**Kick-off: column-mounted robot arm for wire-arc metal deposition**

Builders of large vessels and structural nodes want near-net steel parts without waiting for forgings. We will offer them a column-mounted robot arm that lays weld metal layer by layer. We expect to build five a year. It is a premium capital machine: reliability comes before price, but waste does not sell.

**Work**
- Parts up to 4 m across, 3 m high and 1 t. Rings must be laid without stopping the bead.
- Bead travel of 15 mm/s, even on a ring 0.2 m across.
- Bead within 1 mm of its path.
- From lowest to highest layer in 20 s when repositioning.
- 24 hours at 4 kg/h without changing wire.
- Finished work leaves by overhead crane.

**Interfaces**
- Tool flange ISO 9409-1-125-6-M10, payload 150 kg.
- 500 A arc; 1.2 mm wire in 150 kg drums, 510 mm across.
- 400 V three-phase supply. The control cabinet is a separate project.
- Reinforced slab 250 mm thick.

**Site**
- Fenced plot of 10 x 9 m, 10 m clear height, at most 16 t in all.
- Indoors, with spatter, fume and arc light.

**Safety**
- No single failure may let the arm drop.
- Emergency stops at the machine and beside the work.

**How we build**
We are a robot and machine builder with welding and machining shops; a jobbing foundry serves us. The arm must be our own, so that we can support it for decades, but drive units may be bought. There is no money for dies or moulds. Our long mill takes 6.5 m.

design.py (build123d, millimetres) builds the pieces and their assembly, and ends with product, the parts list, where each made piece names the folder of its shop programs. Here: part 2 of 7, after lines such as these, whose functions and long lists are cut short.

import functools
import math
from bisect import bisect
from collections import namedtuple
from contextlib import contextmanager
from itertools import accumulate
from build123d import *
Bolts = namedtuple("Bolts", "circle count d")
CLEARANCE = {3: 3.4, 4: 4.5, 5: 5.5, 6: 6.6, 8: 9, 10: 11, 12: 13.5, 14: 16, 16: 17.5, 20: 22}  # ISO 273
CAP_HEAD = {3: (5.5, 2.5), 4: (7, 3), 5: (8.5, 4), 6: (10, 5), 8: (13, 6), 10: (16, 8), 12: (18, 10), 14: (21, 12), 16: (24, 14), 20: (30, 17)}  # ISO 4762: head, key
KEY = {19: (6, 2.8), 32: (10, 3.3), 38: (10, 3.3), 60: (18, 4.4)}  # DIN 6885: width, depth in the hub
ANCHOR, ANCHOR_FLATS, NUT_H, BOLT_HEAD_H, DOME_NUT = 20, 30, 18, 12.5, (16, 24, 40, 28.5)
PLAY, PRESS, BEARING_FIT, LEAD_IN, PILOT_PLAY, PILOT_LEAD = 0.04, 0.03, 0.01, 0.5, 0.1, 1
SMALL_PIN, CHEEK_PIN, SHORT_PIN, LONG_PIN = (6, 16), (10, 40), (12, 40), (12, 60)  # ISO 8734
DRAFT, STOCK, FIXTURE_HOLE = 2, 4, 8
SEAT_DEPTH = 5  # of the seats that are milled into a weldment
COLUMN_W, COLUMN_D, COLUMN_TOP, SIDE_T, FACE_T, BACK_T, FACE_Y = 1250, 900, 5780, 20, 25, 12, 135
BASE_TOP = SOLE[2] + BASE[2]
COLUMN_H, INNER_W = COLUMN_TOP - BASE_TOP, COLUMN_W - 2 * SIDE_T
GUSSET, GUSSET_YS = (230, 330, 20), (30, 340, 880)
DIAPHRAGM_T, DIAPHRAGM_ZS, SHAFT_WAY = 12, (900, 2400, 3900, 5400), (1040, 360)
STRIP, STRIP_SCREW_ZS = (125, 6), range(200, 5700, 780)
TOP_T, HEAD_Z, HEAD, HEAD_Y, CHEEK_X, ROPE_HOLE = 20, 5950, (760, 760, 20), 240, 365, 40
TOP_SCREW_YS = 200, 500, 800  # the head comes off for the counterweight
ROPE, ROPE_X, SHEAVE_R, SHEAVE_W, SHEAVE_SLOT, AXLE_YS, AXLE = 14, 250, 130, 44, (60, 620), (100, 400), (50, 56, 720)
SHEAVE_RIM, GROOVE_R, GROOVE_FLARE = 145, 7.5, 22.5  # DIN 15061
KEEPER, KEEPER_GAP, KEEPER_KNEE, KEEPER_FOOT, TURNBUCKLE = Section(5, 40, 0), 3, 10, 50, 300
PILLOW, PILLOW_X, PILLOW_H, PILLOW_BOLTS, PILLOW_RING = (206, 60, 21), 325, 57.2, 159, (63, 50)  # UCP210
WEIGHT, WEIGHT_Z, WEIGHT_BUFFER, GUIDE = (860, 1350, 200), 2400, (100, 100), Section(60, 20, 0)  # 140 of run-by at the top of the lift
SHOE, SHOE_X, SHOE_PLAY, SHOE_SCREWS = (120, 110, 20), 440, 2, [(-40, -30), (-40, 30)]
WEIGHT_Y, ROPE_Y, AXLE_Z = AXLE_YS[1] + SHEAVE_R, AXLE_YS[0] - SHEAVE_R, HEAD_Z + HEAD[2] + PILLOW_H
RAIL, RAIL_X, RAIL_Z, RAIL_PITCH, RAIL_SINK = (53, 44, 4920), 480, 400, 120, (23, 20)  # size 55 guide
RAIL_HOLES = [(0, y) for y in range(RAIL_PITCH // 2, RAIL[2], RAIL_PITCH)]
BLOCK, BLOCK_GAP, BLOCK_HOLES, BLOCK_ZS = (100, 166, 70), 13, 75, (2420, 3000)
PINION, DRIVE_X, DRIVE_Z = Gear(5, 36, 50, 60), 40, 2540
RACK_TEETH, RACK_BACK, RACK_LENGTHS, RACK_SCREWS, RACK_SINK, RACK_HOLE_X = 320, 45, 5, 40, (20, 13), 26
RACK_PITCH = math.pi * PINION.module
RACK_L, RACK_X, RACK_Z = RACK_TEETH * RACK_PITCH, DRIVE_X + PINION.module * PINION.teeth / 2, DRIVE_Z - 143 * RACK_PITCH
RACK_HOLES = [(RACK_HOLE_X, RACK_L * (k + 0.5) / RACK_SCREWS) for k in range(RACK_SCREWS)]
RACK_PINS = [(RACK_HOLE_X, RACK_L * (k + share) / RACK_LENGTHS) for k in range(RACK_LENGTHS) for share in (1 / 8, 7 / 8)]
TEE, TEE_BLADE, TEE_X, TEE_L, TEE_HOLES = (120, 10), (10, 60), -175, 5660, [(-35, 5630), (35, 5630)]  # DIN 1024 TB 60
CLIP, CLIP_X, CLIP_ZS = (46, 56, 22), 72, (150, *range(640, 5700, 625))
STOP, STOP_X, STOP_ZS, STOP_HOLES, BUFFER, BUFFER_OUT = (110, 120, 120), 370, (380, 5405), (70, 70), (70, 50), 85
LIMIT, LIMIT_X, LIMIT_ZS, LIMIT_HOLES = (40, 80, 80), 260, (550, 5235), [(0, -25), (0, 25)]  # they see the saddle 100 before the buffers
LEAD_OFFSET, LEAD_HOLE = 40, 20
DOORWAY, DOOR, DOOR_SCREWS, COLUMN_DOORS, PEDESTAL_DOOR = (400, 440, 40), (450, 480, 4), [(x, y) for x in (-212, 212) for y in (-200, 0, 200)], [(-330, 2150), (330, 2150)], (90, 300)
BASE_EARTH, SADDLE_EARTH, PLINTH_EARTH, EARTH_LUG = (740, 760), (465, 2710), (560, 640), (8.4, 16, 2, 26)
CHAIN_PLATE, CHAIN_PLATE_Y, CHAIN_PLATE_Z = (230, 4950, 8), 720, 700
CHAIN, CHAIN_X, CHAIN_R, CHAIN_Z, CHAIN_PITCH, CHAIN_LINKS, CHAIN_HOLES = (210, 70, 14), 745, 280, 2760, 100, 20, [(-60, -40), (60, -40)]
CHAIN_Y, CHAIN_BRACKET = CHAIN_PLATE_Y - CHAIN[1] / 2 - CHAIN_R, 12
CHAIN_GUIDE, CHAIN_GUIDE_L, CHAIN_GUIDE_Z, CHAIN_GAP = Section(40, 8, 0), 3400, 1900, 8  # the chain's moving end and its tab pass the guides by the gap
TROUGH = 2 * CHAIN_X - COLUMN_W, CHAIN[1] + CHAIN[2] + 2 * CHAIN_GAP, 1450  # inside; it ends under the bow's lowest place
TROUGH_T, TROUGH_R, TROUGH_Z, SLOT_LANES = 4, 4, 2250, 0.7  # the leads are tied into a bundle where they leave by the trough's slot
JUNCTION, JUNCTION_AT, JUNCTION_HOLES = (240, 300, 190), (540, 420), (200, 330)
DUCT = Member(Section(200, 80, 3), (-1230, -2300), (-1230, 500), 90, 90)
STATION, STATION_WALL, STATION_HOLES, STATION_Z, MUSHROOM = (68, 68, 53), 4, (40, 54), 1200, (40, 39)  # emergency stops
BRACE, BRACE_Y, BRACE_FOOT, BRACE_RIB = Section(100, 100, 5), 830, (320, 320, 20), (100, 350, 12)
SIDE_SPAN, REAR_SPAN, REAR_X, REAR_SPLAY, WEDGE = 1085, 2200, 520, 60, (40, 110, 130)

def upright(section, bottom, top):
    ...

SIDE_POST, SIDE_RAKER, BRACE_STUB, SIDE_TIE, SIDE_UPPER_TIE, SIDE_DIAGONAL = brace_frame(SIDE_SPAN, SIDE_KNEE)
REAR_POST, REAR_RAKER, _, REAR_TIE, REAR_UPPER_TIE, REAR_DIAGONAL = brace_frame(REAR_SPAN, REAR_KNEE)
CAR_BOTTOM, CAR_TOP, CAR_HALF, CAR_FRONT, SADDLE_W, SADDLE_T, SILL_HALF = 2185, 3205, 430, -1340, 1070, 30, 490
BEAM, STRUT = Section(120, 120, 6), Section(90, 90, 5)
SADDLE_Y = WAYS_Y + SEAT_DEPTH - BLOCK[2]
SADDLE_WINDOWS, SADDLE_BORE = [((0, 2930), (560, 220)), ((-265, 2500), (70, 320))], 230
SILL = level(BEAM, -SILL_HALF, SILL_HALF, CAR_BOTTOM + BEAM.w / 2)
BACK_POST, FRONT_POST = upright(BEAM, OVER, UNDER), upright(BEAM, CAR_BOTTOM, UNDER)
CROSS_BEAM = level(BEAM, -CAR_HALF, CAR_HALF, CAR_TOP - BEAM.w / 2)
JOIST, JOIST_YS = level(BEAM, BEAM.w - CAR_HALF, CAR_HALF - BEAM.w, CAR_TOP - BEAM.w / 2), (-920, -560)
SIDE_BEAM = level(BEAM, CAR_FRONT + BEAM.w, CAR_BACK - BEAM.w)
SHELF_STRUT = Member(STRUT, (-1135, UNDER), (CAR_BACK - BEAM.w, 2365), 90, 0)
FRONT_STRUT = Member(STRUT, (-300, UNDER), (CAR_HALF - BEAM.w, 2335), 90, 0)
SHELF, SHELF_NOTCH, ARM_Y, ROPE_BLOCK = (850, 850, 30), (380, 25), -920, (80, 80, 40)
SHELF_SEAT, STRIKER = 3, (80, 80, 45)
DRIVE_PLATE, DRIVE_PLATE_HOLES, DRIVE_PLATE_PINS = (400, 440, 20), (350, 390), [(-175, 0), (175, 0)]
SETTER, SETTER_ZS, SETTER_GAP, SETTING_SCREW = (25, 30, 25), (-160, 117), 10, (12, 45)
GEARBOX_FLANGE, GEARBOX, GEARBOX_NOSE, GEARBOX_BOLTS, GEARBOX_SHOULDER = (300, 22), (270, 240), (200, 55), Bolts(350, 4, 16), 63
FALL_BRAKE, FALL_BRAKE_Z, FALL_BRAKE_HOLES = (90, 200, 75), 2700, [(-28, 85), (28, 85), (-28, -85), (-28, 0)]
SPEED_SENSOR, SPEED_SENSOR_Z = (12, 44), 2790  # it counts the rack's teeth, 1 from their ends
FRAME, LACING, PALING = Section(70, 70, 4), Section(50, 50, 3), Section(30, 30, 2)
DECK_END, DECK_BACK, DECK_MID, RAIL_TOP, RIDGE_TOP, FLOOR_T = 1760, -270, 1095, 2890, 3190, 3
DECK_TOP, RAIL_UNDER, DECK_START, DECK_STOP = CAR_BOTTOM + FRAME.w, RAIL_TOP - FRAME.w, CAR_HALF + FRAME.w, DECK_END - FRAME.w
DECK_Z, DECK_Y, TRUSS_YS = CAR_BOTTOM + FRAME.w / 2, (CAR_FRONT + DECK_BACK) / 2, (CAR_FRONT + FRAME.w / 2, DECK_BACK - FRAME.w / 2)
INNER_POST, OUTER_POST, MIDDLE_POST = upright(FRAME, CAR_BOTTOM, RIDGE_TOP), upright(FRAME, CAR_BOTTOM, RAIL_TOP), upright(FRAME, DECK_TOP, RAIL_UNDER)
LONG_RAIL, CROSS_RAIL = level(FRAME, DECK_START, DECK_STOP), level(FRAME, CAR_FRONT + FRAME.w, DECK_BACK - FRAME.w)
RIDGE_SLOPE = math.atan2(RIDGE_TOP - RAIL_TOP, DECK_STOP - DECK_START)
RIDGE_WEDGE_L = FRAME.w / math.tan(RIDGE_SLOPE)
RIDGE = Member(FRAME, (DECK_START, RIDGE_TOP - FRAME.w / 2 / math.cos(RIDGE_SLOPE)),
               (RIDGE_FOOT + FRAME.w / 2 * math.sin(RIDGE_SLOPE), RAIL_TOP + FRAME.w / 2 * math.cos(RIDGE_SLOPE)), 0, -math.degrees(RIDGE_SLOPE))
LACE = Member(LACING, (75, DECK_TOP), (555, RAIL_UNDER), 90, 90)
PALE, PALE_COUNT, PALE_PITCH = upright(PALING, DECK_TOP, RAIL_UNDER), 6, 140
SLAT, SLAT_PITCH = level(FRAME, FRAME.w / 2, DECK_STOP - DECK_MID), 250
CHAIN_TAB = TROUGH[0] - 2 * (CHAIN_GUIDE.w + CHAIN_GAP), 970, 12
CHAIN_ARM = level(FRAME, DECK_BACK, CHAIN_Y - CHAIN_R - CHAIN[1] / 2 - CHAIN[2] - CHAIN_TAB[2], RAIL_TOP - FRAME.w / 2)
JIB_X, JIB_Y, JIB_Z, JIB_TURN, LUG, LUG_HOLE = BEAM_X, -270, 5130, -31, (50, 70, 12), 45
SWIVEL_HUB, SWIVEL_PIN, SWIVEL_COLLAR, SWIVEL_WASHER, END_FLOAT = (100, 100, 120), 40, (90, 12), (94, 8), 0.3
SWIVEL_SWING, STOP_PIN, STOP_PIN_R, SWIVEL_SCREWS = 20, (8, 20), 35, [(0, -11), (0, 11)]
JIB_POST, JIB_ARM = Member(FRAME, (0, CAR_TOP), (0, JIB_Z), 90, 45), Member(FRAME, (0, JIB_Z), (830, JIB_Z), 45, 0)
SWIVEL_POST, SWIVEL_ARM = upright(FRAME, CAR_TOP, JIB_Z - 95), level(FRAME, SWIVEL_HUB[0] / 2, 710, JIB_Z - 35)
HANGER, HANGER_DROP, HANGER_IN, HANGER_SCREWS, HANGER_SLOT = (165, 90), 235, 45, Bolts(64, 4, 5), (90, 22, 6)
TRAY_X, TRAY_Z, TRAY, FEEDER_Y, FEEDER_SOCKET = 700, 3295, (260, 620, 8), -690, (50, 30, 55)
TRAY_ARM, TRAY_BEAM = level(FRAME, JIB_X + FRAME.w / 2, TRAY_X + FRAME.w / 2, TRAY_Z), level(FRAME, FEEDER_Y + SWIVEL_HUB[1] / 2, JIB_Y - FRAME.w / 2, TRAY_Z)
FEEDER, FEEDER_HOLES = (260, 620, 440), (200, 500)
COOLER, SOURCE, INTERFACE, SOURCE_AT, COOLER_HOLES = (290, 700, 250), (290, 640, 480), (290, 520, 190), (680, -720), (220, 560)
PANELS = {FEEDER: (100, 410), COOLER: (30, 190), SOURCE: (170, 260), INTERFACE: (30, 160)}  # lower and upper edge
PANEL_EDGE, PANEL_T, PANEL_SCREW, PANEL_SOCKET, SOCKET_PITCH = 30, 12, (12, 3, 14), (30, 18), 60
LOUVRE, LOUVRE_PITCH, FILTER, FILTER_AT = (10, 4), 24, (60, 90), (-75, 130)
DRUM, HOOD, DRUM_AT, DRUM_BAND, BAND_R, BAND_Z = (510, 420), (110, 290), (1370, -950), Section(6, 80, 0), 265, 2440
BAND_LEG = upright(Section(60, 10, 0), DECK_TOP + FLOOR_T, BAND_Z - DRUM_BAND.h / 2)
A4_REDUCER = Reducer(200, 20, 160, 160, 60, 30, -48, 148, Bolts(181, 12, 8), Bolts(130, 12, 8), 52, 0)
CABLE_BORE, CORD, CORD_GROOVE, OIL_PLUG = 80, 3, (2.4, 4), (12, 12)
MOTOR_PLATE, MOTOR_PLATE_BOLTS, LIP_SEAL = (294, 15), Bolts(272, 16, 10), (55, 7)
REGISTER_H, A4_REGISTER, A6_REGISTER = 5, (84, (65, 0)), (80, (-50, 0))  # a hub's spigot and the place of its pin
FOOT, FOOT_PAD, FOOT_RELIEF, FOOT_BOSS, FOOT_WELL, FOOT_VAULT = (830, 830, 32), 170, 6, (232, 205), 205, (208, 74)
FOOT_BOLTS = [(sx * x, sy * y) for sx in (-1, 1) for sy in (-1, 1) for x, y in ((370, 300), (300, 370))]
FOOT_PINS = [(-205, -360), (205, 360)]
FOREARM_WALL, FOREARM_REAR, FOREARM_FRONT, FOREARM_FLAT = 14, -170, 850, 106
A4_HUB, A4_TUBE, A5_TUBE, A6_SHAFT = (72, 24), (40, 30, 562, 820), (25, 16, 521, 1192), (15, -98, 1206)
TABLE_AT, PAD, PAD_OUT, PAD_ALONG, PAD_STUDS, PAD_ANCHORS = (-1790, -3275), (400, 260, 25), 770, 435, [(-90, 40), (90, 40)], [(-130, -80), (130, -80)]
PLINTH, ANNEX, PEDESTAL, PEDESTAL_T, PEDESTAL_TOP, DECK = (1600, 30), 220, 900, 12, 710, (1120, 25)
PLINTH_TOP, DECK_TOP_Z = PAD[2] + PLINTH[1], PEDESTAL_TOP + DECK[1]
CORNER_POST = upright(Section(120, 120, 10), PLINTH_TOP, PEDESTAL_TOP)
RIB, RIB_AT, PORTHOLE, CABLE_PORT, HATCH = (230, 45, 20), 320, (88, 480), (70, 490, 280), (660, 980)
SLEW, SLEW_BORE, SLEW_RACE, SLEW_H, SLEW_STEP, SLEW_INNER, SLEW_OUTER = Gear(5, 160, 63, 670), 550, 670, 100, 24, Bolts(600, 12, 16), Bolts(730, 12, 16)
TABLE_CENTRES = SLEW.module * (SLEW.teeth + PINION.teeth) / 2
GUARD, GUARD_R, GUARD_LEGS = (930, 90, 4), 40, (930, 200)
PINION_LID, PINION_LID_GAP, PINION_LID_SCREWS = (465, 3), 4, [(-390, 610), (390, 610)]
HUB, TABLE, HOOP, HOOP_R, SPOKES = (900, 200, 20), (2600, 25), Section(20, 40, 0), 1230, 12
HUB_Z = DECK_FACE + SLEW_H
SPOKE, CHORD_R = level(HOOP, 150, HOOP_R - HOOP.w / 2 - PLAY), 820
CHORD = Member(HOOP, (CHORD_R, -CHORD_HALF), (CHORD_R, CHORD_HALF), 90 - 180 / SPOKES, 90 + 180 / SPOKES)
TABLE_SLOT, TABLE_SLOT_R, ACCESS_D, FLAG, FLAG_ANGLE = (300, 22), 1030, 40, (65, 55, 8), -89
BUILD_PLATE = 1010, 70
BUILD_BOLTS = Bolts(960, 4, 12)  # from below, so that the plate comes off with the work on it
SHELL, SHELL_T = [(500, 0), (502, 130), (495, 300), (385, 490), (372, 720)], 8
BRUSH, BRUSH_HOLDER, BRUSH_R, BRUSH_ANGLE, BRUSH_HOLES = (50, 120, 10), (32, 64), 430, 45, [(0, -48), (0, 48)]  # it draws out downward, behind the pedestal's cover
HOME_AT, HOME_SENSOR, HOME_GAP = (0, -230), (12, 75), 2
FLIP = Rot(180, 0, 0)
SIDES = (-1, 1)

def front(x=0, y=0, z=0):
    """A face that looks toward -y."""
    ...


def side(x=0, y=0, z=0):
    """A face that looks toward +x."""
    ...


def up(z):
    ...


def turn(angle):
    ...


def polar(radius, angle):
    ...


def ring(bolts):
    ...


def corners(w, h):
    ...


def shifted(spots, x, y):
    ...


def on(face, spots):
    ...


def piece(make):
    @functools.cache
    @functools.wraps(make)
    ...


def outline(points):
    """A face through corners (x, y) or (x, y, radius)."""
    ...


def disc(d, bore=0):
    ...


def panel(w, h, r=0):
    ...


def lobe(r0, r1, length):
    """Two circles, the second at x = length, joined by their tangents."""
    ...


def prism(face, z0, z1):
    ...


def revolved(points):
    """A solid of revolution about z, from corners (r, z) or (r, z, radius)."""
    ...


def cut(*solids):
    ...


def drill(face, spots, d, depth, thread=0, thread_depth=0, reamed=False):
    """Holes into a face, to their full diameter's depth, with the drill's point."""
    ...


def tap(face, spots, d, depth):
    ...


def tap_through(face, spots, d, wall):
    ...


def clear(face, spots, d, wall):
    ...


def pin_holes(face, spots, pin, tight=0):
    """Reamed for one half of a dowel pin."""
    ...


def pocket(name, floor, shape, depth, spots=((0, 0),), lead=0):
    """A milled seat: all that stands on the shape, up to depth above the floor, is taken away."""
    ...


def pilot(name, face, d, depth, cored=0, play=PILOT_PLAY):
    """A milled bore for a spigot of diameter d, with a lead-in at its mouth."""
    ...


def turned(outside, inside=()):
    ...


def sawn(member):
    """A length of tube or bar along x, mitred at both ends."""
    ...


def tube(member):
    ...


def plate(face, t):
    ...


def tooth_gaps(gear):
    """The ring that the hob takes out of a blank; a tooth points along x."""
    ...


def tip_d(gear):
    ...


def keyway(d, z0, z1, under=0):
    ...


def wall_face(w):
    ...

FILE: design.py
@piece
def make_side_wall():
    with BuildPart() as p:
        extrude(Pos(COLUMN_D / 2, 0) * wall_face(COLUMN_D), SIDE_T)
        tap(side() * FLIP, [(z, -SIDE_T / 2) for z in STRIP_SCREW_ZS], 8, 18)
        tap(front(0, COLUMN_TOP, SIDE_T / 2) * FLIP, [(y, 0) for y in TOP_SCREW_YS], 10, 24)
        tap_through(up(SIDE_T), shifted(corners(*JUNCTION_HOLES), *JUNCTION_AT), 8, SIDE_T)
        tap(FLIP, shifted(corners(*STATION_HOLES), JUNCTION_AT[0], -STATION_Z), 4, 10)
        drill(up(SIDE_T), [JUNCTION_AT], LEAD_HOLE, SIDE_T + 1)
    return p.part


@piece
def make_back_wall():
    with BuildPart() as p:
        with BuildSketch():
            add(wall_face(INNER_W))
            with Locations(*COLUMN_DOORS):  # to the ropes' eyes and the counterweight's shoes
                RectangleRounded(*DOORWAY, mode=Mode.SUBTRACT)
        extrude(amount=BACK_T)
        tap_through(FLIP, [h for x, z in COLUMN_DOORS for h in shifted(DOOR_SCREWS, x, -z)], 8, BACK_T)
    return p.part


@piece
def make_service_cover():
    with BuildPart() as p:
        extrude(panel(*DOOR[:2], 15), DOOR[2])
        clear(up(DOOR[2]), DOOR_SCREWS, 8, DOOR[2])
    return p.part


@piece
def make_diaphragm():
    near, far = FACE_Y + FACE_T, COLUMN_D - BACK_T
    with BuildPart() as p:
        with BuildSketch() as s:
            with Locations((0, (near + far) / 2)):
                Rectangle(INNER_W, far - near)
            chamfer(s.vertices(), 30)
            with Locations((0, WEIGHT_Y)):
                RectangleRounded(*SHAFT_WAY, 40, mode=Mode.SUBTRACT)
        extrude(amount=DIAPHRAGM_T)
    return p.part


def gusset(w, h, t, land=20):
    return plate(outline([(0, 0), (w, 0), (w, 20), (land, h), (0, h)]), t)


@piece
def make_column_gusset():
    return gusset(*GUSSET)


@piece
def make_edge_strip():
    with BuildPart() as p:
        extrude(wall_face(STRIP[0]), STRIP[1])
        clear(up(STRIP[1]), [((STRIP[0] - SIDE_T) / 2, z) for z in STRIP_SCREW_ZS], 8, STRIP[1])
    return p.part


TOP_SCREWS = [(s * (COLUMN_W - SIDE_T) / 2, y) for s in SIDES for y in TOP_SCREW_YS]


@piece
def make_column_top():
    with BuildPart() as p:
        with BuildSketch():
            with Locations((0, (FACE_Y + COLUMN_D) / 2)):
                Rectangle(COLUMN_W, COLUMN_D - FACE_Y)
            with Locations(*[(s * ROPE_X, WEIGHT_Y) for s in SIDES]):
                Circle(ROPE_HOLE / 2, mode=Mode.SUBTRACT)
        extrude(amount=TOP_T)
        clear(up(TOP_T), TOP_SCREWS, 10, TOP_T)
    return p.part


@piece
def make_head_cheek():
    h, back = HEAD_Z - COLUMN_TOP - TOP_T, HEAD_Y + HEAD[1] / 2
    return plate(outline([(FACE_Y, 0), (back, 0), (back, h), (-FACE_Y, h), (-FACE_Y, h - 20)]), HEAD[2])


PILLOW_HOLES = [(0, s * PILLOW_BOLTS / 2) for s in SIDES]
KEEPER_R = SHEAVE_RIM + KEEPER_GAP
KEEPER_SPAN = (AXLE_YS[1] - AXLE_YS[0]) / 2 + KEEPER_R
KEEPER_TOE = KEEPER_SPAN + KEEPER.w + KEEPER_KNEE + KEEPER_FOOT
KEEPER_HOLES = [(s * (KEEPER_TOE - KEEPER_FOOT / 2), 0) for s in SIDES]


@piece
def make_head_plate():
    with BuildPart() as p:
        with BuildSketch():
            with Locations((0, HEAD_Y)):
                RectangleRounded(*HEAD[:2], 5)
            with Locations(*[(s * ROPE_X, sum(AXLE_YS) / 2) for s in SIDES]):
                RectangleRounded(*SHEAVE_SLOT, 15, mode=Mode.SUBTRACT)
        extrude(amount=HEAD[2])
        tap_through(up(HEAD[2]), [h for s in SIDES for y in AXLE_YS for h in shifted(PILLOW_HOLES, s * PILLOW_X, y)], 16, HEAD[2])
        tap_through(up(HEAD[2]), [(s * ROPE_X, sum(AXLE_YS) / 2 + y) for s in SIDES for y, _ in KEEPER_HOLES], 10, HEAD[2])
    return p.part


def pillow_race(play):
    r, half = PILLOW_RING[0] / 2 + play, PILLOW_RING[1] / 2
    return revolved([(0, -half), (r, -half), (r, -8 - play), (r + 6, -8 - play), (r + 6, 8 + play), (r, 8 + play), (r, half), (0, half)])


@piece
def make_pillow_block():
    with BuildPart() as p:
        extrude(panel(PILLOW[1], PILLOW[0], 12), PILLOW[2])
        add(side(z=PILLOW_H) * prism(disc(2 * PILLOW_H - 2), -20, 20))
        cut(side(z=PILLOW_H) * pillow_race(PLAY))
        clear(up(PILLOW[2]), PILLOW_HOLES, 16, PILLOW[2])
    return p.part


@piece
def make_pillow_ring():
    with BuildPart() as p:
        add(pillow_race(0))
        Hole(AXLE[0] / 2)
    return p.part


@piece
def make_sheave_axle():
    journal, seat, length = AXLE
    inner, outer = ROPE_X - SHEAVE_W / 2, PILLOW_X - PILLOW_RING[1] / 2
    with BuildPart() as p:
        turned([(journal, -length / 2, -outer), (seat + PRESS, -outer, -inner), (seat + 6, -inner, inner), (seat + PRESS, inner, outer), (journal, outer, length / 2)])
    return p.part


@piece
def make_sheave():
    foot, side_way = polar(GROOVE_R, 90 + GROOVE_FLARE), polar(2 * (SHEAVE_RIM - SHEAVE_R), GROOVE_FLARE)
    flank_line = [(SHEAVE_R + foot[0] + k * side_way[0], foot[1] + k * side_way[1]) for k in (0, 1)]
    with BuildPart() as p:
        turned([(2 * SHEAVE_RIM, -SHEAVE_W / 2, SHEAVE_W / 2)], [(AXLE[1], -SHEAVE_W / 2, SHEAVE_W / 2)])
        with BuildSketch(Plane.XZ):
            with BuildLine():
                flanks = Polyline(*flank_line, *[(r, -z) for r, z in flank_line[::-1]])
                ThreePointArc(flanks @ 1, (SHEAVE_R - GROOVE_R, 0), flanks @ 0)
            make_face()
        revolve(axis=Axis.Z, mode=Mode.SUBTRACT)
    return p.part


@piece
def make_rope_keeper():
    """A strap that stands close over both sheaves of one rope."""
    t, top = KEEPER.w, PILLOW_H + KEEPER_R
    half = [(KEEPER_SPAN, top, KEEPER_R), (KEEPER_SPAN, 0, KEEPER_KNEE + t), (KEEPER_TOE, 0), (KEEPER_TOE, t), (KEEPER_SPAN + t, t, KEEPER_KNEE), (KEEPER_SPAN + t, top + t, KEEPER_R + t)]
    with BuildPart() as p:
        extrude(outline(half + [(-x, *rest) for x, *rest in half[::-1]]), KEEPER.h / 2, both=True)
        clear(front(0, t) * FLIP, KEEPER_HOLES, 10, t)
    return p.part


@piece
def make_counterweight():
    w, h, t = WEIGHT
    shoes = [(s * (SHOE_X + x), y) for s in SIDES for x, y in SHOE_SCREWS]
    with BuildPart() as p:
        extrude(Pos(0, h / 2) * panel(w, h, 5), t)
        tap(front(0, 0, t / 2), shoes, 10, 20)
        tap(front(0, h, t / 2) * FLIP, shoes, 10, 20)
        tap(front(0, h, t / 2) * FLIP, [(s * ROPE_X, 0) for s in SIDES], 20, 36)
    return p.part


@piece
def make_guide_shoe():
    with BuildPart() as p:
        with BuildSketch():
            RectangleRounded(*SHOE[:2], 5)
            with Locations(((SHAFT_WAY[0] - GUIDE.w) / 2 - SHOE_X, 0)):
                Rectangle(GUIDE.w + 2 * SHOE_PLAY, GUIDE.h + 2 * SHOE_PLAY, mode=Mode.SUBTRACT)
        extrude(amount=SHOE[2])
        clear(up(SHOE[2]), SHOE_SCREWS, 10, SHOE[2])
    return p.part


def rail_section(play=0):
    w, h = RAIL[0] / 2 + play, RAIL[1] + play
    half = [(w, 0), (w, 14), (w - 7, 21), (w - 7, 26), (w, 33), (w, h - 4), (w - 4, h)]
    return Plane.XZ * outline(half + [(-x, z) for x, z in half[::-1]])


@piece
def make_guide_rail():
    with BuildPart() as p:
        extrude(rail_section(), RAIL[2], dir=(0, 1, 0))
        clear(up(RAIL[1]), RAIL_HOLES, 14, RAIL[1])
        pocket("counterbores", up(RAIL[1] - RAIL_SINK[1]), disc(RAIL_SINK[0]), RAIL_SINK[1], RAIL_HOLES)
    return p.part


@piece
def make_guide_block():
    with BuildPart() as p:
        add(prism(panel(*BLOCK[:2], 4), BLOCK_GAP, BLOCK[2]))
        extrude(rail_section(PLAY), BLOCK[1], both=True, mode=Mode.SUBTRACT)
        tap(up(BLOCK[2]), corners(BLOCK_HOLES, BLOCK_HOLES), 12, 18)
    return p.part


@piece
def make_rack():
    m, lean = PINION.module, math.tan(math.radians(20))
    root, tip = RACK_PITCH / 4 - 1.25 * m * lean, RACK_PITCH / 4 + m * lean
    teeth = [(x, k * RACK_PITCH + y) for k in range(RACK_TEETH) for x, y in ((1.25 * m, root), (-m, tip), (-m, RACK_PITCH - tip), (1.25 * m, RACK_PITCH - root))]
    with BuildPart() as p:
        extrude(outline([(RACK_BACK, 0), (1.25 * m, 0), *teeth, (1.25 * m, RACK_L), (RACK_BACK, RACK_L)]), PINION.width)
        clear(up(PINION.width), RACK_HOLES, 12, PINION.width)
        pocket("counterbores", up(PINION.width - RACK_SINK[1]), disc(RACK_SINK[0]), RACK_SINK[1], RACK_HOLES)
        drill(up(PINION.width), RACK_PINS, LONG_PIN[0], PINION.width + 1, reamed=True)
    return p.part


@piece
def make_brake_rail():
    half = [(TEE[0] / 2, 0), (TEE[0] / 2, TEE[1]), (TEE_BLADE[0] / 2, TEE[1]), (TEE_BLADE[0] / 2, TEE_BLADE[1])]
    with BuildPart() as p:
        extrude(Plane.XZ * outline(half + [(-x, z) for x, z in half[::-1]]), TEE_L, dir=(0, 1, 0))
        clear(up(TEE[1]), TEE_HOLES, 12, TEE[1])
    return p.part


@piece
def make_rail_clip():
    with BuildPart() as p:
        extrude(panel(*CLIP[:2]), CLIP[2])
        pocket("step for the rail's foot", up(TEE[1]) * FLIP, panel(TEE[0] / 4, CLIP[1] + 30), TEE[1], [(TEE[0] * 3 / 8 - CLIP_X, 0)])
        clear(up(CLIP[2]), [(0, 0)], 12, CLIP[2])
    return p.part


@piece
def make_buffer_block():
    with BuildPart() as p:
        extrude(panel(*STOP[:2]), STOP[2])
        clear(up(STOP[2]), corners(*STOP_HOLES), 12, STOP[2])
        tap(front(0, STOP[1] / 2, BUFFER_OUT) * FLIP, [(0, 0)], 12, 26)
    return p.part


@piece
def make_buffer(d, h):
    with BuildPart() as p:
        add(revolved([(0, -22), (6, -22), (6, 0), (d / 2, 0), (d / 2 - 3, h, 8), (0, h)]))
    return p.part


@piece
def make_limit_switch():
    with BuildPart() as p:
        extrude(panel(*LIMIT[:2], 4), LIMIT[2])
        clear(up(LIMIT[2]), LIMIT_HOLES, 6, LIMIT[2])
    return p.part


@piece
def make_chain_plate():
    w, h, t = CHAIN_PLATE
    with BuildPart() as p:
        extrude(Pos((COLUMN_W + w) / 2, CHAIN_PLATE_Z + h / 2) * panel(w, h), t)
        tap_through(up(t), shifted(CHAIN_HOLES, CHAIN_X, CHAIN_Z), 8, t)
    return p.part


@piece
def make_chain_guide():
    """One bar stands on the wall before the chain's moving leg, one on the chain plate's edge beside its fixed leg."""
    return tube(upright(CHAIN_GUIDE, 0, CHAIN_GUIDE_L))


@piece
def make_chain_trough():
    """With the column's wall and the guide bar it closes round the moving leg, but for a slot in front; y runs along it."""
    (w, d, length), t, r, toe = TROUGH, TROUGH_T, TROUGH_R, TROUGH[0] - CHAIN_GUIDE.w
    outside, inside = [(0, -t), (w + t, -t, r + t), (w + t, d + t, r + t), (toe, d + t)], [(toe, d), (w, d, r), (w, 0, r), (0, 0)]
    with BuildPart() as p:
        extrude(Plane.XZ * outline(outside + inside), length, dir=(0, 1, 0))
    return p.part


@piece
def make_energy_chain():
    """Two bands of links with their cross bars, standing in a bow; z runs across it."""
    w, h, t = CHAIN
    leg, outer, inner = CHAIN_LINKS * CHAIN_PITCH, CHAIN_R + h / 2, CHAIN_R - h / 2
    links = [Pos(s * CHAIN_R, (k + 0.5) * CHAIN_PITCH) for s in SIDES for k in range(CHAIN_LINKS)] + [Pos(0, leg) * turn(a) * Pos(CHAIN_R, 0) for a in range(10, 180, 20)]
    with BuildPart() as p:
        with BuildSketch(Plane.XY.offset(-w / 2), Plane.XY.offset(w / 2 - t)):
            with BuildLine():
                for r in (outer, inner):
                    CenterArc((0, leg), r, 0, 180)
                for s in SIDES:
                    Polyline((s * outer, leg), (s * outer, -h), (s * inner, -h), (s * inner, leg))
            make_face()
        extrude(amount=t, dir=(0, 0, 1))
        add([at * Pos(s * (h / 2 - 5), 0) * prism(panel(6, 30), t - w / 2, w / 2 - t) for at in links for s in SIDES])
        add(Pos(outer - CHAIN_BRACKET / 2, -h / 2) * prism(panel(CHAIN_BRACKET, h), t - w / 2, w / 2 - t))
        clear(side(outer), [(y, x) for x, y in CHAIN_HOLES], 8, CHAIN_BRACKET)
    return p.part


@piece
def make_chain_end():
    """The chain's moving end: a stirrup over both bands."""
    w, h, t = CHAIN
    with BuildPart() as p:
        extrude(Pos(0, -h / 2) * panel(w + t, h), -h - t)
        cut(prism(panel(w + 2 * PLAY, 2 * h), -h - t, PLAY - t))
        tap_through(up(0), CHAIN_HOLES, 8, t)
    return p.part


@piece
def make_junction_box():
    w, h, d = JUNCTION
    with BuildPart() as p:
        extrude(panel(w, h + 60, 6), 4)
        extrude(panel(w, h, 12), d)
        add([at * prism(panel(44, 95, 6), d, d + 35) for at in on(Pos(0, -70), [(-70, 0), (0, 0), (70, 0)])])  # keyed sockets: motors, data, mains
        clear(up(4), corners(*JUNCTION_HOLES), 8, 4)
    return p.part


@piece
def make_stop_station():
    w, d, h = STATION
    with BuildPart() as p:
        extrude(panel(w, d, 6), h)
        cut(*(at * prism(disc(9), STATION_WALL, h) for at in on(up(0), corners(*STATION_HOLES))))
        clear(up(STATION_WALL), corners(*STATION_HOLES), 4, STATION_WALL)
    return p.part


@piece
def make_stop_button():
    d, h = MUSHROOM
    with BuildPart() as p:
        add(revolved([(0, 0), (15, 0), (15, h / 2), (d / 2, h / 2), (d / 2, h, 8), (0, h)]))
    return p.part


STATION_POST = upright(FRAME, BRACE_FOOT[2], STATION_Z + STATION[1])


@piece
def make_station_post():
    with BuildPart() as p:
        sawn(STATION_POST)
        tap_through(Pos(STATION_Z - BRACE_FOOT[2], 0, FRAME.h / 2), corners(*STATION_HOLES[::-1]), 4, FRAME.wall)
    return p.part


BRACE_ANCHORS = corners(BRACE_FOOT[0] - 80, BRACE_FOOT[1] - 80)


@piece
def make_brace_foot():
    with BuildPart() as p:
        extrude(panel(*BRACE_FOOT[:2], 10), BRACE_FOOT[2])
        clear(up(BRACE_FOOT[2]), BRACE_ANCHORS, ANCHOR, BRACE_FOOT[2])
    return p.part


@piece
def make_brace_rib():
    return gusset(*BRACE_RIB)


@piece
def make_brace_wedge():
    depth, w, t = WEDGE
    skew = w / 2 / math.tan(math.radians(REAR_SPLAY))
    return plate(outline([(0, -w / 2), (0, w / 2), (-depth - skew, w / 2), (skew - depth, -w / 2)]), t)


@piece
def make_weight_guide():
    return tube(upright(GUIDE, BASE_TOP, COLUMN_TOP))


@piece
def make_floor_duct():
    return tube(DUCT)


@piece
def make_side_post():
    return tube(SIDE_POST)


@piece
def make_side_raker():
    return tube(SIDE_RAKER)


@piece
def make_brace_stub():
    return tube(BRACE_STUB)


@piece
def make_side_tie():
    return tube(SIDE_TIE)


@piece
def make_side_upper_tie():
    return tube(SIDE_UPPER_TIE)


@piece
def make_side_diagonal():
    return tube(SIDE_DIAGONAL)


@piece
def make_rear_post():
    return tube(REAR_POST)


@piece
def make_rear_raker():
    return tube(REAR_RAKER)


@piece
def make_rear_tie():
    return tube(REAR_TIE)


@piece
def make_rear_upper_tie():
    return tube(REAR_UPPER_TIE)


@piece
def make_rear_diagonal():
    return tube(REAR_DIAGONAL)


# Carriage, platform and jibs

@piece
def make_saddle():
    face, seat, height = up(SADDLE_T), up(SEAT_DEPTH) * FLIP, CAR_TOP - CAR_BOTTOM
    with BuildPart() as p:
        with BuildSketch():
            with Locations((0, (CAR_BOTTOM + CAR_TOP) / 2)):
                RectangleRounded(SADDLE_W, CAR_TOP - CAR_BOTTOM, 5)
            for at, size in SADDLE_WINDOWS:
                with Locations(at):
                    RectangleRounded(*size, 20, mode=Mode.SUBTRACT)
            with Locations((DRIVE_X, DRIVE_Z)):
                Circle(SADDLE_BORE / 2, mode=Mode.SUBTRACT)
        extrude(amount=SADDLE_T)
        pocket("seats of the guide blocks", seat, panel(BLOCK[0] + 20, height + 30, 12), SEAT_DEPTH, [(s * (RAIL_X + 5), height / 2 - CAR_TOP) for s in SIDES])
        pocket("seat of the fall brake", seat, panel(FALL_BRAKE[0] + 10, FALL_BRAKE[1] + 10, 12), SEAT_DEPTH, [(TEE_X, -FALL_BRAKE_Z)])
        drill(face, shifted(DRIVE_PLATE_PINS, DRIVE_X, DRIVE_Z), SHORT_PIN[0] - PRESS, SADDLE_T + 1, reamed=True)
        clear(face, [h for s in SIDES for z in BLOCK_ZS for h in shifted(corners(BLOCK_HOLES, BLOCK_HOLES), s * RAIL_X, z)], 12, SADDLE_T)
        clear(face, shifted(FALL_BRAKE_HOLES, TEE_X, FALL_BRAKE_Z), 12, SADDLE_T)
        tap_through(face, shifted(corners(*DRIVE_PLATE_HOLES), DRIVE_X, DRIVE_Z), 16, SADDLE_T)
        tap(face, [SADDLE_EARTH], 8, 17)
        tap_through(face, [(RACK_X, SPEED_SENSOR_Z)], SPEED_SENSOR[0], SADDLE_T)
    return p.part


@piece
def make_striker():  # with the saddle's edge it covers a buffer's whole face
    return plate(panel(*STRIKER[:2]), STRIKER[2])


@piece
def make_setting_block():
    w, d, h = SETTER
    with BuildPart() as p:
        extrude(panel(w, d), h)
        tap_through(side(w / 2, 0, h / 2), [(0, 0)], SETTING_SCREW[0], w)
    return p.part


def end_plate(section):
    """It lies flush in the end of a tube."""
    w, h, wall = section
    return plate(panel(w - 2 * wall, h - 2 * wall, 2 * wall), wall)


@piece
def make_beam_cap():
    return end_plate(BEAM)


@piece
def make_frame_cap():
    return end_plate(FRAME)


@piece
def make_shelf_plate():
    w, d, t = SHELF
    with BuildPart() as p:
        with BuildSketch():
            RectangleRounded(w, d, 10)
            with Locations((0, -d / 2)):
                RectangleRounded(SHELF_NOTCH[0], 2 * SHELF_NOTCH[1], 10, mode=Mode.SUBTRACT)
        extrude(amount=t)
        pocket("seats of the foot", up(t - SHELF_SEAT), panel(FOOT_PAD + 40, FOOT_PAD + 40, 12), SHELF_SEAT, corners(FOOT[0] - FOOT_PAD + 20, FOOT[1] - FOOT_PAD + 20))
        tap_through(up(t - SHELF_SEAT), FOOT_BOLTS, 20, t - SHELF_SEAT)
        drill(up(t), FOOT_PINS, FIXTURE_HOLE, t + 1, reamed=True)
    return p.part


@piece
def make_rope_block():
    with BuildPart() as p:
        extrude(panel(*ROPE_BLOCK[:2]), ROPE_BLOCK[2])
        tap_through(up(ROPE_BLOCK[2]), [(0, 0)], 20, ROPE_BLOCK[2])
    return p.part


@piece
def make_drive_plate():
    t = DRIVE_PLATE[2]
    with BuildPart() as p:
        extrude(panel(*DRIVE_PLATE[:2], 8), t)
        pilot("pilot of the gearbox", up(t), GEARBOX_NOSE[0], t + 0.5, GEARBOX_NOSE[0] - 36)
        Hole(GEARBOX_NOSE[0] / 2 - STOCK)
        drill(up(t), DRIVE_PLATE_PINS, SHORT_PIN[0], t + 1, reamed=True)  # drilled with the saddle once the mesh is set
        clear(up(t), corners(*DRIVE_PLATE_HOLES), 16, t)
        tap_through(up(t), ring(GEARBOX_BOLTS), GEARBOX_BOLTS.d, t)
    return p.part


@piece
def make_fall_brake():
    w, h, t = FALL_BRAKE
    with BuildPart() as p:
        extrude(panel(w, h, 5), -t)
        cut(prism(panel(TEE_BLADE[0] + 1, h), -t, TEE_BLADE[1] + SADDLE_Y - FACE_Y))
        tap(up(0), FALL_BRAKE_HOLES, 12, 20)
    return p.part


@piece
def make_ridge_wedge():  # the ridge's run-out is too flat for the saw
    tip = 0.95 * RIDGE_WEDGE_L
    return plate(outline([(0, 0), (0, -FRAME.w), (tip, -FRAME.w + tip * math.tan(RIDGE_SLOPE)), (tip, 0)]), FRAME.h)


@piece
def make_platform_floor():
    with BuildPart() as p:
        extrude(Pos((CAR_HALF + DECK_STOP) / 2 + 10, DECK_Y) * panel(DECK_STOP - CAR_HALF, DECK_BACK - CAR_FRONT - 2 * FRAME.w - 4, 5), FLOOR_T)
        clear(up(FLOOR_T), shifted(corners(*COOLER_HOLES), *SOURCE_AT), 8, FLOOR_T)
    return p.part


@piece
def make_chain_tab():
    """It carries the chain's moving end, backs the links above it, and runs in the trough's slot."""
    w, h, t = CHAIN_TAB
    with BuildPart() as p:
        extrude(Pos(0, h / 2 - CHAIN[1]) * panel(w, h, 8), t)
        clear(up(t), CHAIN_HOLES, 8, t)
    return p.part


@piece
def make_swivel_hub():
    with BuildPart() as p:
        extrude(panel(*SWIVEL_HUB[:2]), SWIVEL_HUB[2])
        drill(up(SWIVEL_HUB[2]), [(0, 0)], SWIVEL_PIN, SWIVEL_HUB[2] + 1, reamed=True)
        drill(up(SWIVEL_HUB[2]), [(STOP_PIN_R, 0)], STOP_PIN[0], STOP_PIN[1] - SWIVEL_WASHER[1] + 1, reamed=True)
    return p.part


SWIVEL_TOP = SWIVEL_COLLAR[1] + SWIVEL_HUB[2] + END_FLOAT


@piece
def make_swivel_pin():
    with BuildPart() as p:
        turned([(SWIVEL_COLLAR[0], 0, SWIVEL_COLLAR[1]), (SWIVEL_PIN - 2 * PLAY, SWIVEL_COLLAR[1], SWIVEL_TOP)])
        tap(up(SWIVEL_TOP), SWIVEL_SCREWS, 10, 18)
    return p.part


@piece
def make_swivel_washer():
    with BuildPart() as p:
        with BuildSketch():
            Circle(SWIVEL_WASHER[0] / 2)
            with Locations(*SWIVEL_SCREWS):
                Circle(CLEARANCE[10] / 2, mode=Mode.SUBTRACT)
            SlotArc(Edge.make_circle(STOP_PIN_R, start_angle=-SWIVEL_SWING, end_angle=SWIVEL_SWING), STOP_PIN[0] + 0.4, mode=Mode.SUBTRACT)  # ends the swing
        extrude(amount=SWIVEL_WASHER[1])
    return p.part


@piece
def make_hanger_lug():
    w, h, t = LUG
    with BuildPart() as p:
        extrude(outline([(-w / 2, 0), (-w / 2, -h, 20), (w / 2, -h, 20), (w / 2, 0)]), t)
        tap_through(up(t), [(0, -LUG_HOLE)], 10, t)
    return p.part


@piece
def make_hanger():
    d, w = HANGER
    with BuildPart() as p:
        extrude(turn(-90) * lobe(16, 12, HANGER_DROP - d / 2), 8)
        add(Pos(0, -HANGER_DROP) * revolved([(0, -w / 2), (d / 4, -w / 2), (d / 2, -w / 3, 12), (d / 2, w / 3, 12), (d / 4, w / 2), (18, w / 2), (18, w / 2 + 10), (0, w / 2 + 10)]))
        add([Pos(0, -HANGER_DROP) * turn(a) * prism(lobe(d / 2 - 8, 20, d / 2 + 12), -18, 18) for a in (-90, 40, 90)])
        add([at * prism(disc(CAP_HEAD[HANGER_SCREWS.d][0]), -w / 2 - 3, w / 2 + 3) for at in on(Pos(0, -HANGER_DROP), ring(HANGER_SCREWS))])
        cut(*(Pos(0, -HANGER_DROP) * turn(a) * side(d / 2) * prism(panel(*HANGER_SLOT), -16, 1) for a in (-25, 180)))  # windows of the spring's gauge and the cord's drum
        clear(up(8), [(0, 0)], 10, 8)
    return p.part


def hoop(bar, radius, angle=360):
    with BuildPart() as p:
        revolve(front(radius) * panel(bar.w, bar.h), Axis.Z, angle)
    return p.part

@piece
def make_drum_band():
    return hoop(DRUM_BAND, BAND_R)


@piece
def make_wire_drum():
    r, h = DRUM[0] / 2, DRUM[1]
    with BuildPart() as p:
        add(revolved([(0, 0), (r, 0), (r, h - 25), (r + 5, h - 25), (r + 5, h), (r - 6, h), (r - 6, h - 90), (r - 100, h - 90), (r - 100, 10), (0, 10)]))
    return p.part


@piece
def make_drum_hood():
    r, top, h = DRUM[0] / 2 + 5, HOOD[0] / 2, HOOD[1]
    with BuildPart() as p:
        add(revolved([(r, -20), (r + 3, -20), (r + 3, 15), (top, h), (16, h), (16, h + 40), (6, h + 40), (6, h - 3), (top - 2, h - 3), (r - 6, 18), (r - 6, 0), (r, 0)]))
    return p.part


def panel_face(size):
    return front(0, -size[1] / 2, sum(PANELS[size]) / 2), size[0] - 2 * PANEL_EDGE, PANELS[size][1] - PANELS[size][0]


def control_panel(size):
    face, w, h = panel_face(size)
    return face * prism(panel(w, h, 8), -PANEL_T, 0)


@piece
def make_welding_case(size, holes=None):
    """A case of the welding set, with louvres and a recess for its panel."""
    (w, d, h), (low, high), (slit, deep) = size, PANELS[size], LOUVRE
    with BuildPart() as p:
        extrude(panel(w, d), h)
        chamfer(p.edges(), 14)
        cut(control_panel(size), *(Pos(s * w / 2, 0, z) * prism(panel(2 * deep, d * 0.6), 0, slit) for s in SIDES for z in range(40, h // 2, LOUVRE_PITCH)))
        if size == SOURCE:
            rows = [z for a, b in ((0, low), (high, h)) for z in range(a + PANEL_EDGE, b - PANEL_EDGE, LOUVRE_PITCH)]
            cut(*(Pos(0, -d / 2, z) * prism(panel(w - 2 * PANEL_EDGE, 2 * deep), 0, slit) for z in rows))
        if holes:
            tap(FLIP, corners(*holes), 8, 20)
    return p.part


@piece
def make_welding_panel(size):
    """Rows of sockets, and a screw in each corner."""
    (face, w, h), (head, proud, inset) = panel_face(size), PANEL_SCREW
    rows = {FEEDER: (-90, 0, 90), COOLER: (-25,)}.get(size, (0,))
    with BuildPart() as p:
        add(control_panel(size))
        add([at * prism(disc(PANEL_SOCKET[0], PANEL_SOCKET[0] / 2), 0, PANEL_SOCKET[1]) for at in on(face, [(k * SOCKET_PITCH, y) for k in (-1, 0, 1) for y in rows])])
        add([at * prism(disc(head), 0, proud) for at in on(face, corners(w - 2 * inset, h - 2 * inset))])
    return p.part


@piece
def make_cooler_filter():
    d, h = FILTER
    with BuildPart() as p:
        add(Pos(0, -d / 2 - 10) * revolved([(0, 0), (d / 2, 0, 12), (d / 2, h), (8, h), (8, h + 15), (0, h + 15)]))
        extrude(front(0, 0, h / 3) * disc(24), d / 2)
    return p.part


@piece
def make_sill():
    return tube(SILL)


@piece
def make_back_post():
    return tube(BACK_POST)


@piece
def make_front_post():
    return tube(FRONT_POST)


@piece
def make_cross_beam():
    return tube(CROSS_BEAM)


@piece
def make_joist():
    return tube(JOIST)


@piece
def make_side_beam():
    return tube(SIDE_BEAM)


@piece
def make_shelf_strut():
    return tube(SHELF_STRUT)


@piece
def make_front_strut():
    return tube(FRONT_STRUT)


@piece
def make_inner_post():
    return tube(INNER_POST)


@piece
def make_outer_post():
    return tube(OUTER_POST)


@piece
def make_middle_post():
    return tube(MIDDLE_POST)


@piece
def make_long_rail():
    return tube(LONG_RAIL)


@piece
def make_cross_rail():
    return tube(CROSS_RAIL)


@piece
def make_ridge():
    return tube(RIDGE)


@piece
def make_lace():
    return tube(LACE)


@piece
def make_pale():
    return tube(PALE)


@piece
def make_slat():
    return tube(SLAT)


@piece
def make_chain_arm():
    return tube(CHAIN_ARM)


@piece
def make_jib_post():
    return tube(JIB_POST)


@piece
def make_jib_arm():
    return tube(JIB_ARM)


@piece
def make_swivel_post():
    return tube(SWIVEL_POST)


@piece
def make_swivel_arm():
    return tube(SWIVEL_ARM)


@piece
def make_tray_arm():
    return tube(TRAY_ARM)


@piece
def make_tray_beam():
    return tube(TRAY_BEAM)


@piece
def make_band_leg():
    return tube(BAND_LEG)


@piece
def make_feeder_tray():
    with BuildPart() as p:
        extrude(panel(*TRAY[:2], 15), TRAY[2])
        clear(up(TRAY[2]), corners(*FEEDER_HOLES), 8, TRAY[2])
    return p.part


# Turntable

PEDESTAL_FACES = [turn(0), turn(90), turn(270), turn(180)]
PADS = [face * Pos(s * PAD_ALONG, -PAD_OUT) for face in PEDESTAL_FACES for s in SIDES]
PAD_JACK = [(0, PAD_STUDS[0][1])]
PEDESTAL_H = PEDESTAL_TOP - PLINTH_TOP
WALL_W = PEDESTAL - 2 * CORNER_POST.section.w


def over_pads(spots):
    return [tuple(at.position)[:2] for pad in PADS for at in on(pad, spots)]


@piece
def make_pedestal_pad():
    with BuildPart() as p:
        extrude(panel(*PAD[:2], 5), PAD[2])
        tap_through(up(PAD[2]), PAD_STUDS, ANCHOR, PAD[2])
        clear(up(PAD[2]), PAD_ANCHORS, ANCHOR, PAD[2])
    return p.part


@piece
def make_plinth():
    w, t = PLINTH
    with BuildPart() as p:
        extrude(panel(w, w, 10), t)
        cut(prism(Pos(0, (HATCH[1] - WALL_W) / 2) * panel(*HATCH, 40), 0, t))
        clear(up(t), over_pads(PAD_STUDS), ANCHOR, t)
        tap_through(up(t), over_pads(PAD_JACK), ANCHOR, t)
        tap(up(t), [PLINTH_EARTH], 8, 18)
    return p.part


def pedestal_wall(w, middle, holes):
    with BuildPart() as p:
        with BuildSketch():
            with Locations((middle, PLINTH_TOP + PEDESTAL_H / 2)):
                Rectangle(w, PEDESTAL_H)
            for d, x, z in holes:
                with Locations((x, z)):
                    Circle(d / 2, mode=Mode.SUBTRACT)
        extrude(amount=PEDESTAL_T)
    return p.part


@piece
def make_pedestal_end():
    return pedestal_wall(WALL_W, 0, [(PORTHOLE[0], 0, PORTHOLE[1])])


@piece
def make_pedestal_back():
    with BuildPart() as p:
        add(pedestal_wall(WALL_W, 0, []))
        cut(prism(Pos(*PEDESTAL_DOOR) * panel(*DOORWAY), 0, PEDESTAL_T))  # the table's motor and the earth brush are changed through it
        tap_through(FLIP, shifted(DOOR_SCREWS, PEDESTAL_DOOR[0], -PEDESTAL_DOOR[1]), 8, PEDESTAL_T)
    return p.part


@piece
def make_pedestal_side():
    return pedestal_wall(WALL_W + ANNEX, ANNEX / 2, [(PORTHOLE[0], 0, PORTHOLE[1]), CABLE_PORT])


@piece
def make_pedestal_rib():
    return gusset(RIB[0], PEDESTAL_H, RIB[2], RIB[1])


BRUSH_AT = turn(BRUSH_ANGLE) * Pos(BRUSH_R, 0)


@piece
def make_pedestal_deck():
    (w, t), gearbox = DECK, Pos(0, TABLE_CENTRES)
    with BuildPart() as p:
        extrude(Pos(0, ANNEX / 2) * panel(w, w + ANNEX, 10), t)
        cut(gearbox * prism(disc(GEARBOX_NOSE[0] - 2 * STOCK), 0, t), BRUSH_AT * prism(panel(BRUSH_HOLDER[0] + 4, BRUSH_HOLDER[1] + 4, 6), 0, t))
        pilot("seat of the slewing ring", up(t), SLEW_RACE, SEAT_DEPTH, SLEW_BORE - 10)
        pilot("pilot of the gearbox", gearbox * up(t), GEARBOX_NOSE[0], t + 0.5, GEARBOX_NOSE[0] - 44)
        tap_through(up(t - SEAT_DEPTH), ring(SLEW_INNER), SLEW_INNER.d, t - SEAT_DEPTH)
        tap_through(gearbox * up(t), ring(GEARBOX_BOLTS), GEARBOX_BOLTS.d, t)
        tap_through(BRUSH_AT * up(t), BRUSH_HOLES, 8, t)
        tap_through(up(t), PINION_LID_SCREWS, 8, t)
        tap_through(up(t), [HOME_AT], HOME_SENSOR[0], t)
    return p.part


def guard(leg):
    """A strip bent to a U, open toward +y."""
    w, h, t = GUARD
    return plate(outline([(-w / 2, leg), (-w / 2, 0, GUARD_R + t), (w / 2, 0, GUARD_R + t), (w / 2, leg), (w / 2 - t, leg), (w / 2 - t, t, GUARD_R), (t - w / 2, t, GUARD_R), (t - w / 2, leg)]), h)


@piece
def make_ring_guard():
    return guard(GUARD_LEGS[0])


@piece
def make_pinion_guard():
    return guard(GUARD_LEGS[1])


@piece
def make_pinion_lid():  # it keeps fingers out of the mesh
    (depth, t), half, back = PINION_LID, GUARD[0] / 2, sum(GUARD_LEGS) - GUARD[0] / 2
    with BuildPart() as p:
        with BuildSketch():
            add(outline([(-half, back - depth), (half, back - depth), (half, back, GUARD_R + GUARD[2]), (-half, back, GUARD_R + GUARD[2])]))
            Circle(HUB[0] / 2 + PINION_LID_GAP, mode=Mode.SUBTRACT)
            with Locations(*PINION_LID_SCREWS):
                Circle(CLEARANCE[8] / 2, mode=Mode.SUBTRACT)
        extrude(amount=t)
    return p.part


@piece
def make_lid_standoff():
    with BuildPart() as p:
        with BuildSketch():
            RegularPolygon(6.5, 6, major_radius=False)
        extrude(amount=GUARD[1])
        extrude(disc(8), -14)
        tap(up(GUARD[1]), [(0, 0)], 8, 14)
    return p.part


def slew_race(play):
    r, mid = SLEW_RACE / 2 + play, SLEW_H - (SLEW.width + SLEW_STEP) / 2
    return revolved([(0, 0), (r, 0), (r, mid - 12), (r + 12, mid), (r, mid + 12), (r, SLEW_H), (0, SLEW_H)])


@piece
def make_slewing_inner():
    with BuildPart() as p:
        add(slew_race(0))
        split(bisect_by=Plane.XY.offset(SLEW_H - SLEW_STEP), keep=Keep.BOTTOM)
        Hole(SLEW_BORE / 2)
        clear(up(SLEW_H - SLEW_STEP), ring(SLEW_INNER), SLEW_INNER.d, SLEW_H)
    return p.part


@piece
def make_slewing_gear():
    with BuildPart() as p:
        add(prism(disc(tip_d(SLEW) + 1), SLEW_H - SLEW.width, SLEW_H))
        cut(slew_race(PLAY))
        tap(up(SLEW_H), ring(SLEW_OUTER), SLEW_OUTER.d, 30)
        extrude(tooth_gaps(SLEW), SLEW_H, mode=Mode.SUBTRACT)
    return p.part


@piece
def make_earth_brush():
    reach = HUB_Z - PEDESTAL_TOP
    with BuildPart() as p:
        extrude(panel(*BRUSH[:2], 6), -BRUSH[2])
        extrude(panel(*BRUSH_HOLDER, 4), reach - 15)
        extrude(panel(25, 50), reach)
        clear(up(-BRUSH[2]) * FLIP, BRUSH_HOLES, 8, BRUSH[2])
    return p.part


@piece
def make_threaded_sensor(d, length):
    with BuildPart() as p:
        extrude(disc(d), -length)
        with BuildSketch():
            RegularPolygon(8.5, 6, major_radius=False)
        extrude(amount=d)
    return p.part


@piece
def make_table_hub():
    """Its spigot centres it in the slewing ring; ring and earth brush bear on the face round it."""
    d, bore, t = HUB
    with BuildPart() as p:
        extrude(disc(d, bore), t + SEAT_DEPTH)
        pocket("seat of the slewing ring", up(SEAT_DEPTH) * FLIP, disc(d + 4, SLEW_RACE), SEAT_DEPTH)
        clear(up(t + SEAT_DEPTH), ring(SLEW_OUTER), SLEW_OUTER.d, t)
        drill(up(t + SEAT_DEPTH), [HOME_AT], LONG_PIN[0] - PRESS, t + SEAT_DEPTH + 1, reamed=True)
        drill(up(t + SEAT_DEPTH), ring(Bolts(SLEW_BORE, 4, FIXTURE_HOLE)), FIXTURE_HOLE, t + SEAT_DEPTH + 1)  # for the mill's screws
    return p.part


@piece
def make_corner_post():
    return tube(CORNER_POST)


@piece
def make_spoke():
    return tube(SPOKE)


@piece
def make_chord():
    return tube(CHORD)


@piece
def make_table_hoop():
    return hoop(HOOP, HOOP_R, 180)


@piece
def make_table_plate():
    d, t = TABLE
    with BuildPart() as p:
        with BuildSketch():
            Circle(d / 2)
            with PolarLocations(TABLE_SLOT_R, SPOKES, 180 / SPOKES):
                SlotOverall(*TABLE_SLOT, mode=Mode.SUBTRACT)
            with Locations(*ring(SLEW_OUTER)):
                Circle(ACCESS_D / 2, mode=Mode.SUBTRACT)
        extrude(amount=t)
        clear(up(t), ring(BUILD_BOLTS), BUILD_BOLTS.d, t)
    return p.part


@piece
def make_zero_flag():
    return plate(panel(*FLAG[:2]), FLAG[2])


@piece
def make_build_plate():
    d, t = BUILD_PLATE
    with BuildPart() as p:
        extrude(disc(d), t)
        tap(FLIP, ring(BUILD_BOLTS), BUILD_BOLTS.d, 24)
        for angle in (30, 150, 270):
            tap(turn(angle) * side(d / 2, 0, t / 2), [(0, 0)], 20, 36)  # for swivel hoist rings
    return p.part


@piece
def make_printed_shell():
    blended = lambda line: [line[0], *((r, z, 120) for r, z in line[1:-1]), line[-1]]
    with BuildPart() as p:
        add(revolved(blended(SHELL) + blended([(r - SHELL_T, z) for r, z in SHELL[::-1]])))
    return p.part


# Motors: the flange's face is z = 0 and the shaft points along z

def rotor_shape(m, play=0):
    r, core, back = m.shaft / 2 + play, m.side * 0.27 + play, -0.62 * m.length
    return revolved([(0, -0.94 * m.length - play), (r, -0.94 * m.length - play), (r, back - play), (core, back - play), (core, play - 2 * m.flange), (r, play - 2 * m.flange), (r, m.shaft_length), (0, m.shaft_length)])


def motor_section(m):
    """A square, fluted at its corners for the screws."""
    half, flute = m.side / 2, m.bolts.circle / math.sqrt(8) - m.bolts.d
    quarter = [(half, flute - 4), (flute, flute, m.bolts.d), (flute - 4, half)]
    return outline([(x * c - y * s, x * s + y * c, *r) for c, s in ((1, 0), (0, 1), (-1, 0), (0, -1)) for x, y, *r in quarter])


@piece
def make_motor_stator(m):
    with BuildPart() as p:
        extrude(panel(m.side, m.side, m.side / 8), -m.flange)
        extrude(motor_section(m), -0.68 * m.length)
        extrude(disc(m.spigot - PLAY), 3)
        cut(rotor_shape(m, PLAY))
        clear(up(0), ring(m.bolts), m.bolts.d, m.flange - 1)
    return p.part


@piece
def make_motor_rotor(m):
    with BuildPart() as p:
        add(rotor_shape(m))
        add(keyway(m.shaft, 22, m.shaft_length - 2, under=0.3))
    return p.part


@piece
def make_motor_brake(m):
    with BuildPart() as p:
        add(prism(motor_section(m), -0.86 * m.length, -0.68 * m.length))
        cut(rotor_shape(m, PLAY))
    return p.part


def plug_spots(m):
    return [(s * m.side * 0.14, -m.side * 0.36) for s in SIDES]


@piece
def make_motor_resolver(m):
    r, base = m.side * 0.26, -0.86 * m.length
    with BuildPart() as p:
        add(prism(motor_section(m), base - 6, base))
        add(revolved([(0, base), (r + 4, base), (r, -m.length, 8), (0, -m.length)]))
        add(Pos(0, plug_spots(m)[0][1]) * prism(panel(m.side * 0.5, m.side * 0.2, 4), (base - m.length) / 2 - 3, base))
        add([at * prism(disc(m.bolts.d), base - 9, base) for at in on(up(0), [polar(m.side * 0.4, a) for a in (0, 90, 180)])])
        add([at * prism(disc(m.side * 0.16), -m.length, base) for at in on(up(0), plug_spots(m))])  # keyed sockets: power with brake, resolver
        cut(rotor_shape(m, PLAY))
    return p.part


# Reducers: the case's mounting face is z = 0 and the output hub looks along z

def hub_shape(g, play=0):
    r, mid = (g.hub - PLAY) / 2 + play, (g.back + g.length) / 2
    return revolved([(0, g.back - play), (r, g.back - play), (r, mid - 4), (r + 4, mid), (r, mid + 4), (r, g.length), (0, g.length)])


def input_shape(g, play=0):
    r, end = g.sleeve / 2 + play, g.back + 10 if g.offset else g.length - 8
    return revolved([(0, -g.sunk), (r, -g.sunk), (r, 4 - g.sunk - play), (r + 3, 4 - g.sunk - play), (r + 3, 8 - g.sunk + play), (r, 8 - g.sunk + play), (r, end + play), (0, end + play)])


def motor_seat(face, m):
    cut(face * prism(disc(m.spigot), -3.5, 0))
    tap(face, ring(m.bolts), m.bolts.d, 1.8 * m.bolts.d)


@piece
def make_reducer_case(g, motor=None, bore=0, plate_bolts=None):
    with BuildPart() as p:
        turned([(g.spigot - PLAY, -g.sunk, 0), (g.outside, 0, g.flange), (g.body, g.flange, g.length - 5)])
        cut(hub_shape(g, PLAY), Pos(g.offset, 0) * input_shape(g, PLAY), prism(disc(g.spigot, g.spigot - 2 * CORD_GROOVE[0]), -CORD_GROOVE[1], 0))
        clear(up(g.flange), ring(g.case_bolts), g.case_bolts.d, g.flange)
        if motor:
            motor_seat(Pos(g.offset, 0, -g.sunk) * FLIP, motor)
        if plate_bolts:
            add(prism(disc(MOTOR_PLATE[0] + 24, MOTOR_PLATE[0] + PLAY), -g.sunk - REGISTER_H, -g.sunk))  # it centres the motor plate
            tap(up(-g.sunk) * FLIP, ring(plate_bolts), plate_bolts.d, 18)
        if bore:
            Hole(bore / 2)
    return p.part


@piece
def make_o_ring(g):
    with BuildPart() as p:
        with Locations((0, 0, -CORD_GROOVE[1] / 2)):
            Torus((g.spigot - CORD_GROOVE[0]) / 2, CORD / 2)
    return p.part


@piece
def make_face_ring(bore):
    with BuildPart() as p:
        with Locations((0, 0, -CORD_GROOVE[0] / 2)):
            Torus((bore + CORD) / 2, CORD / 2)
    return p.part


@piece
def make_reducer_hub(g, bore=0, register=None):
    with BuildPart() as p:
        add(hub_shape(g))
        cut(prism(disc(2 * g.offset + g.sleeve + 2 * PLAY, 2 * g.offset - g.sleeve - 2 * PLAY), 0, g.back + 10 + PLAY) if g.offset else input_shape(g, PLAY))
        tap(up(g.length), ring(g.hub_bolts), g.hub_bolts.d, 2 * g.hub_bolts.d)
        if register:
            add(prism(disc(register[0] - PLAY), g.length, g.length + REGISTER_H))
            pin_holes(up(g.length), register[1:], SMALL_PIN)
        if bore:
            Hole(bore / 2)
    return p.part


@piece
def make_socket_input(g, motor):
    with BuildPart() as p:
        add(input_shape(g))
        split(bisect_by=Plane.XY.offset(4 - g.sunk))
        cut(prism(disc(motor.shaft), -g.sunk, motor.shaft_length - g.sunk), keyway(motor.shaft, -g.sunk, motor.shaft_length - g.sunk))
    return p.part


@piece
def make_stub_input(g, d, shoulder, length):
    with BuildPart() as p:
        add(input_shape(g))
        extrude(disc(g.sleeve - 2), -shoulder)
        extrude(disc(d), -length)
        if d in KEY:
            add(keyway(d, -length, -shoulder, under=0.3))
    return p.part


@piece
def make_hollow_input():
    with BuildPart() as p:
        add(input_shape(A4_REDUCER))
        Hole(A4_TUBE[1] / 2)
        cut(prism(disc(A4_TUBE[0]), -A4_REDUCER.sunk, A4_TUBE[3] - FOREARM_FRONT))
    return p.part


def gearbox_carrier(play=0):
    r = PINION.bore / 2 + 8 + play
    return revolved([(0, -140 - play), (100 + play, -140 - play), (100 + play, play - 20), (r, play - 20), (r, GEARBOX_SHOULDER), (0, GEARBOX_SHOULDER)])


def gearbox_sun(play=0):
    back = 4 - GEARBOX[1]
    return revolved([(0, back - 100 * play), (30 + play, back - 100 * play), (30 + play, back + 20 - play), (36 + play, back + 20 - play), (36 + play, play - 141), (15 + play, play - 141), (15 + play, play - 110), (0, play - 110)])
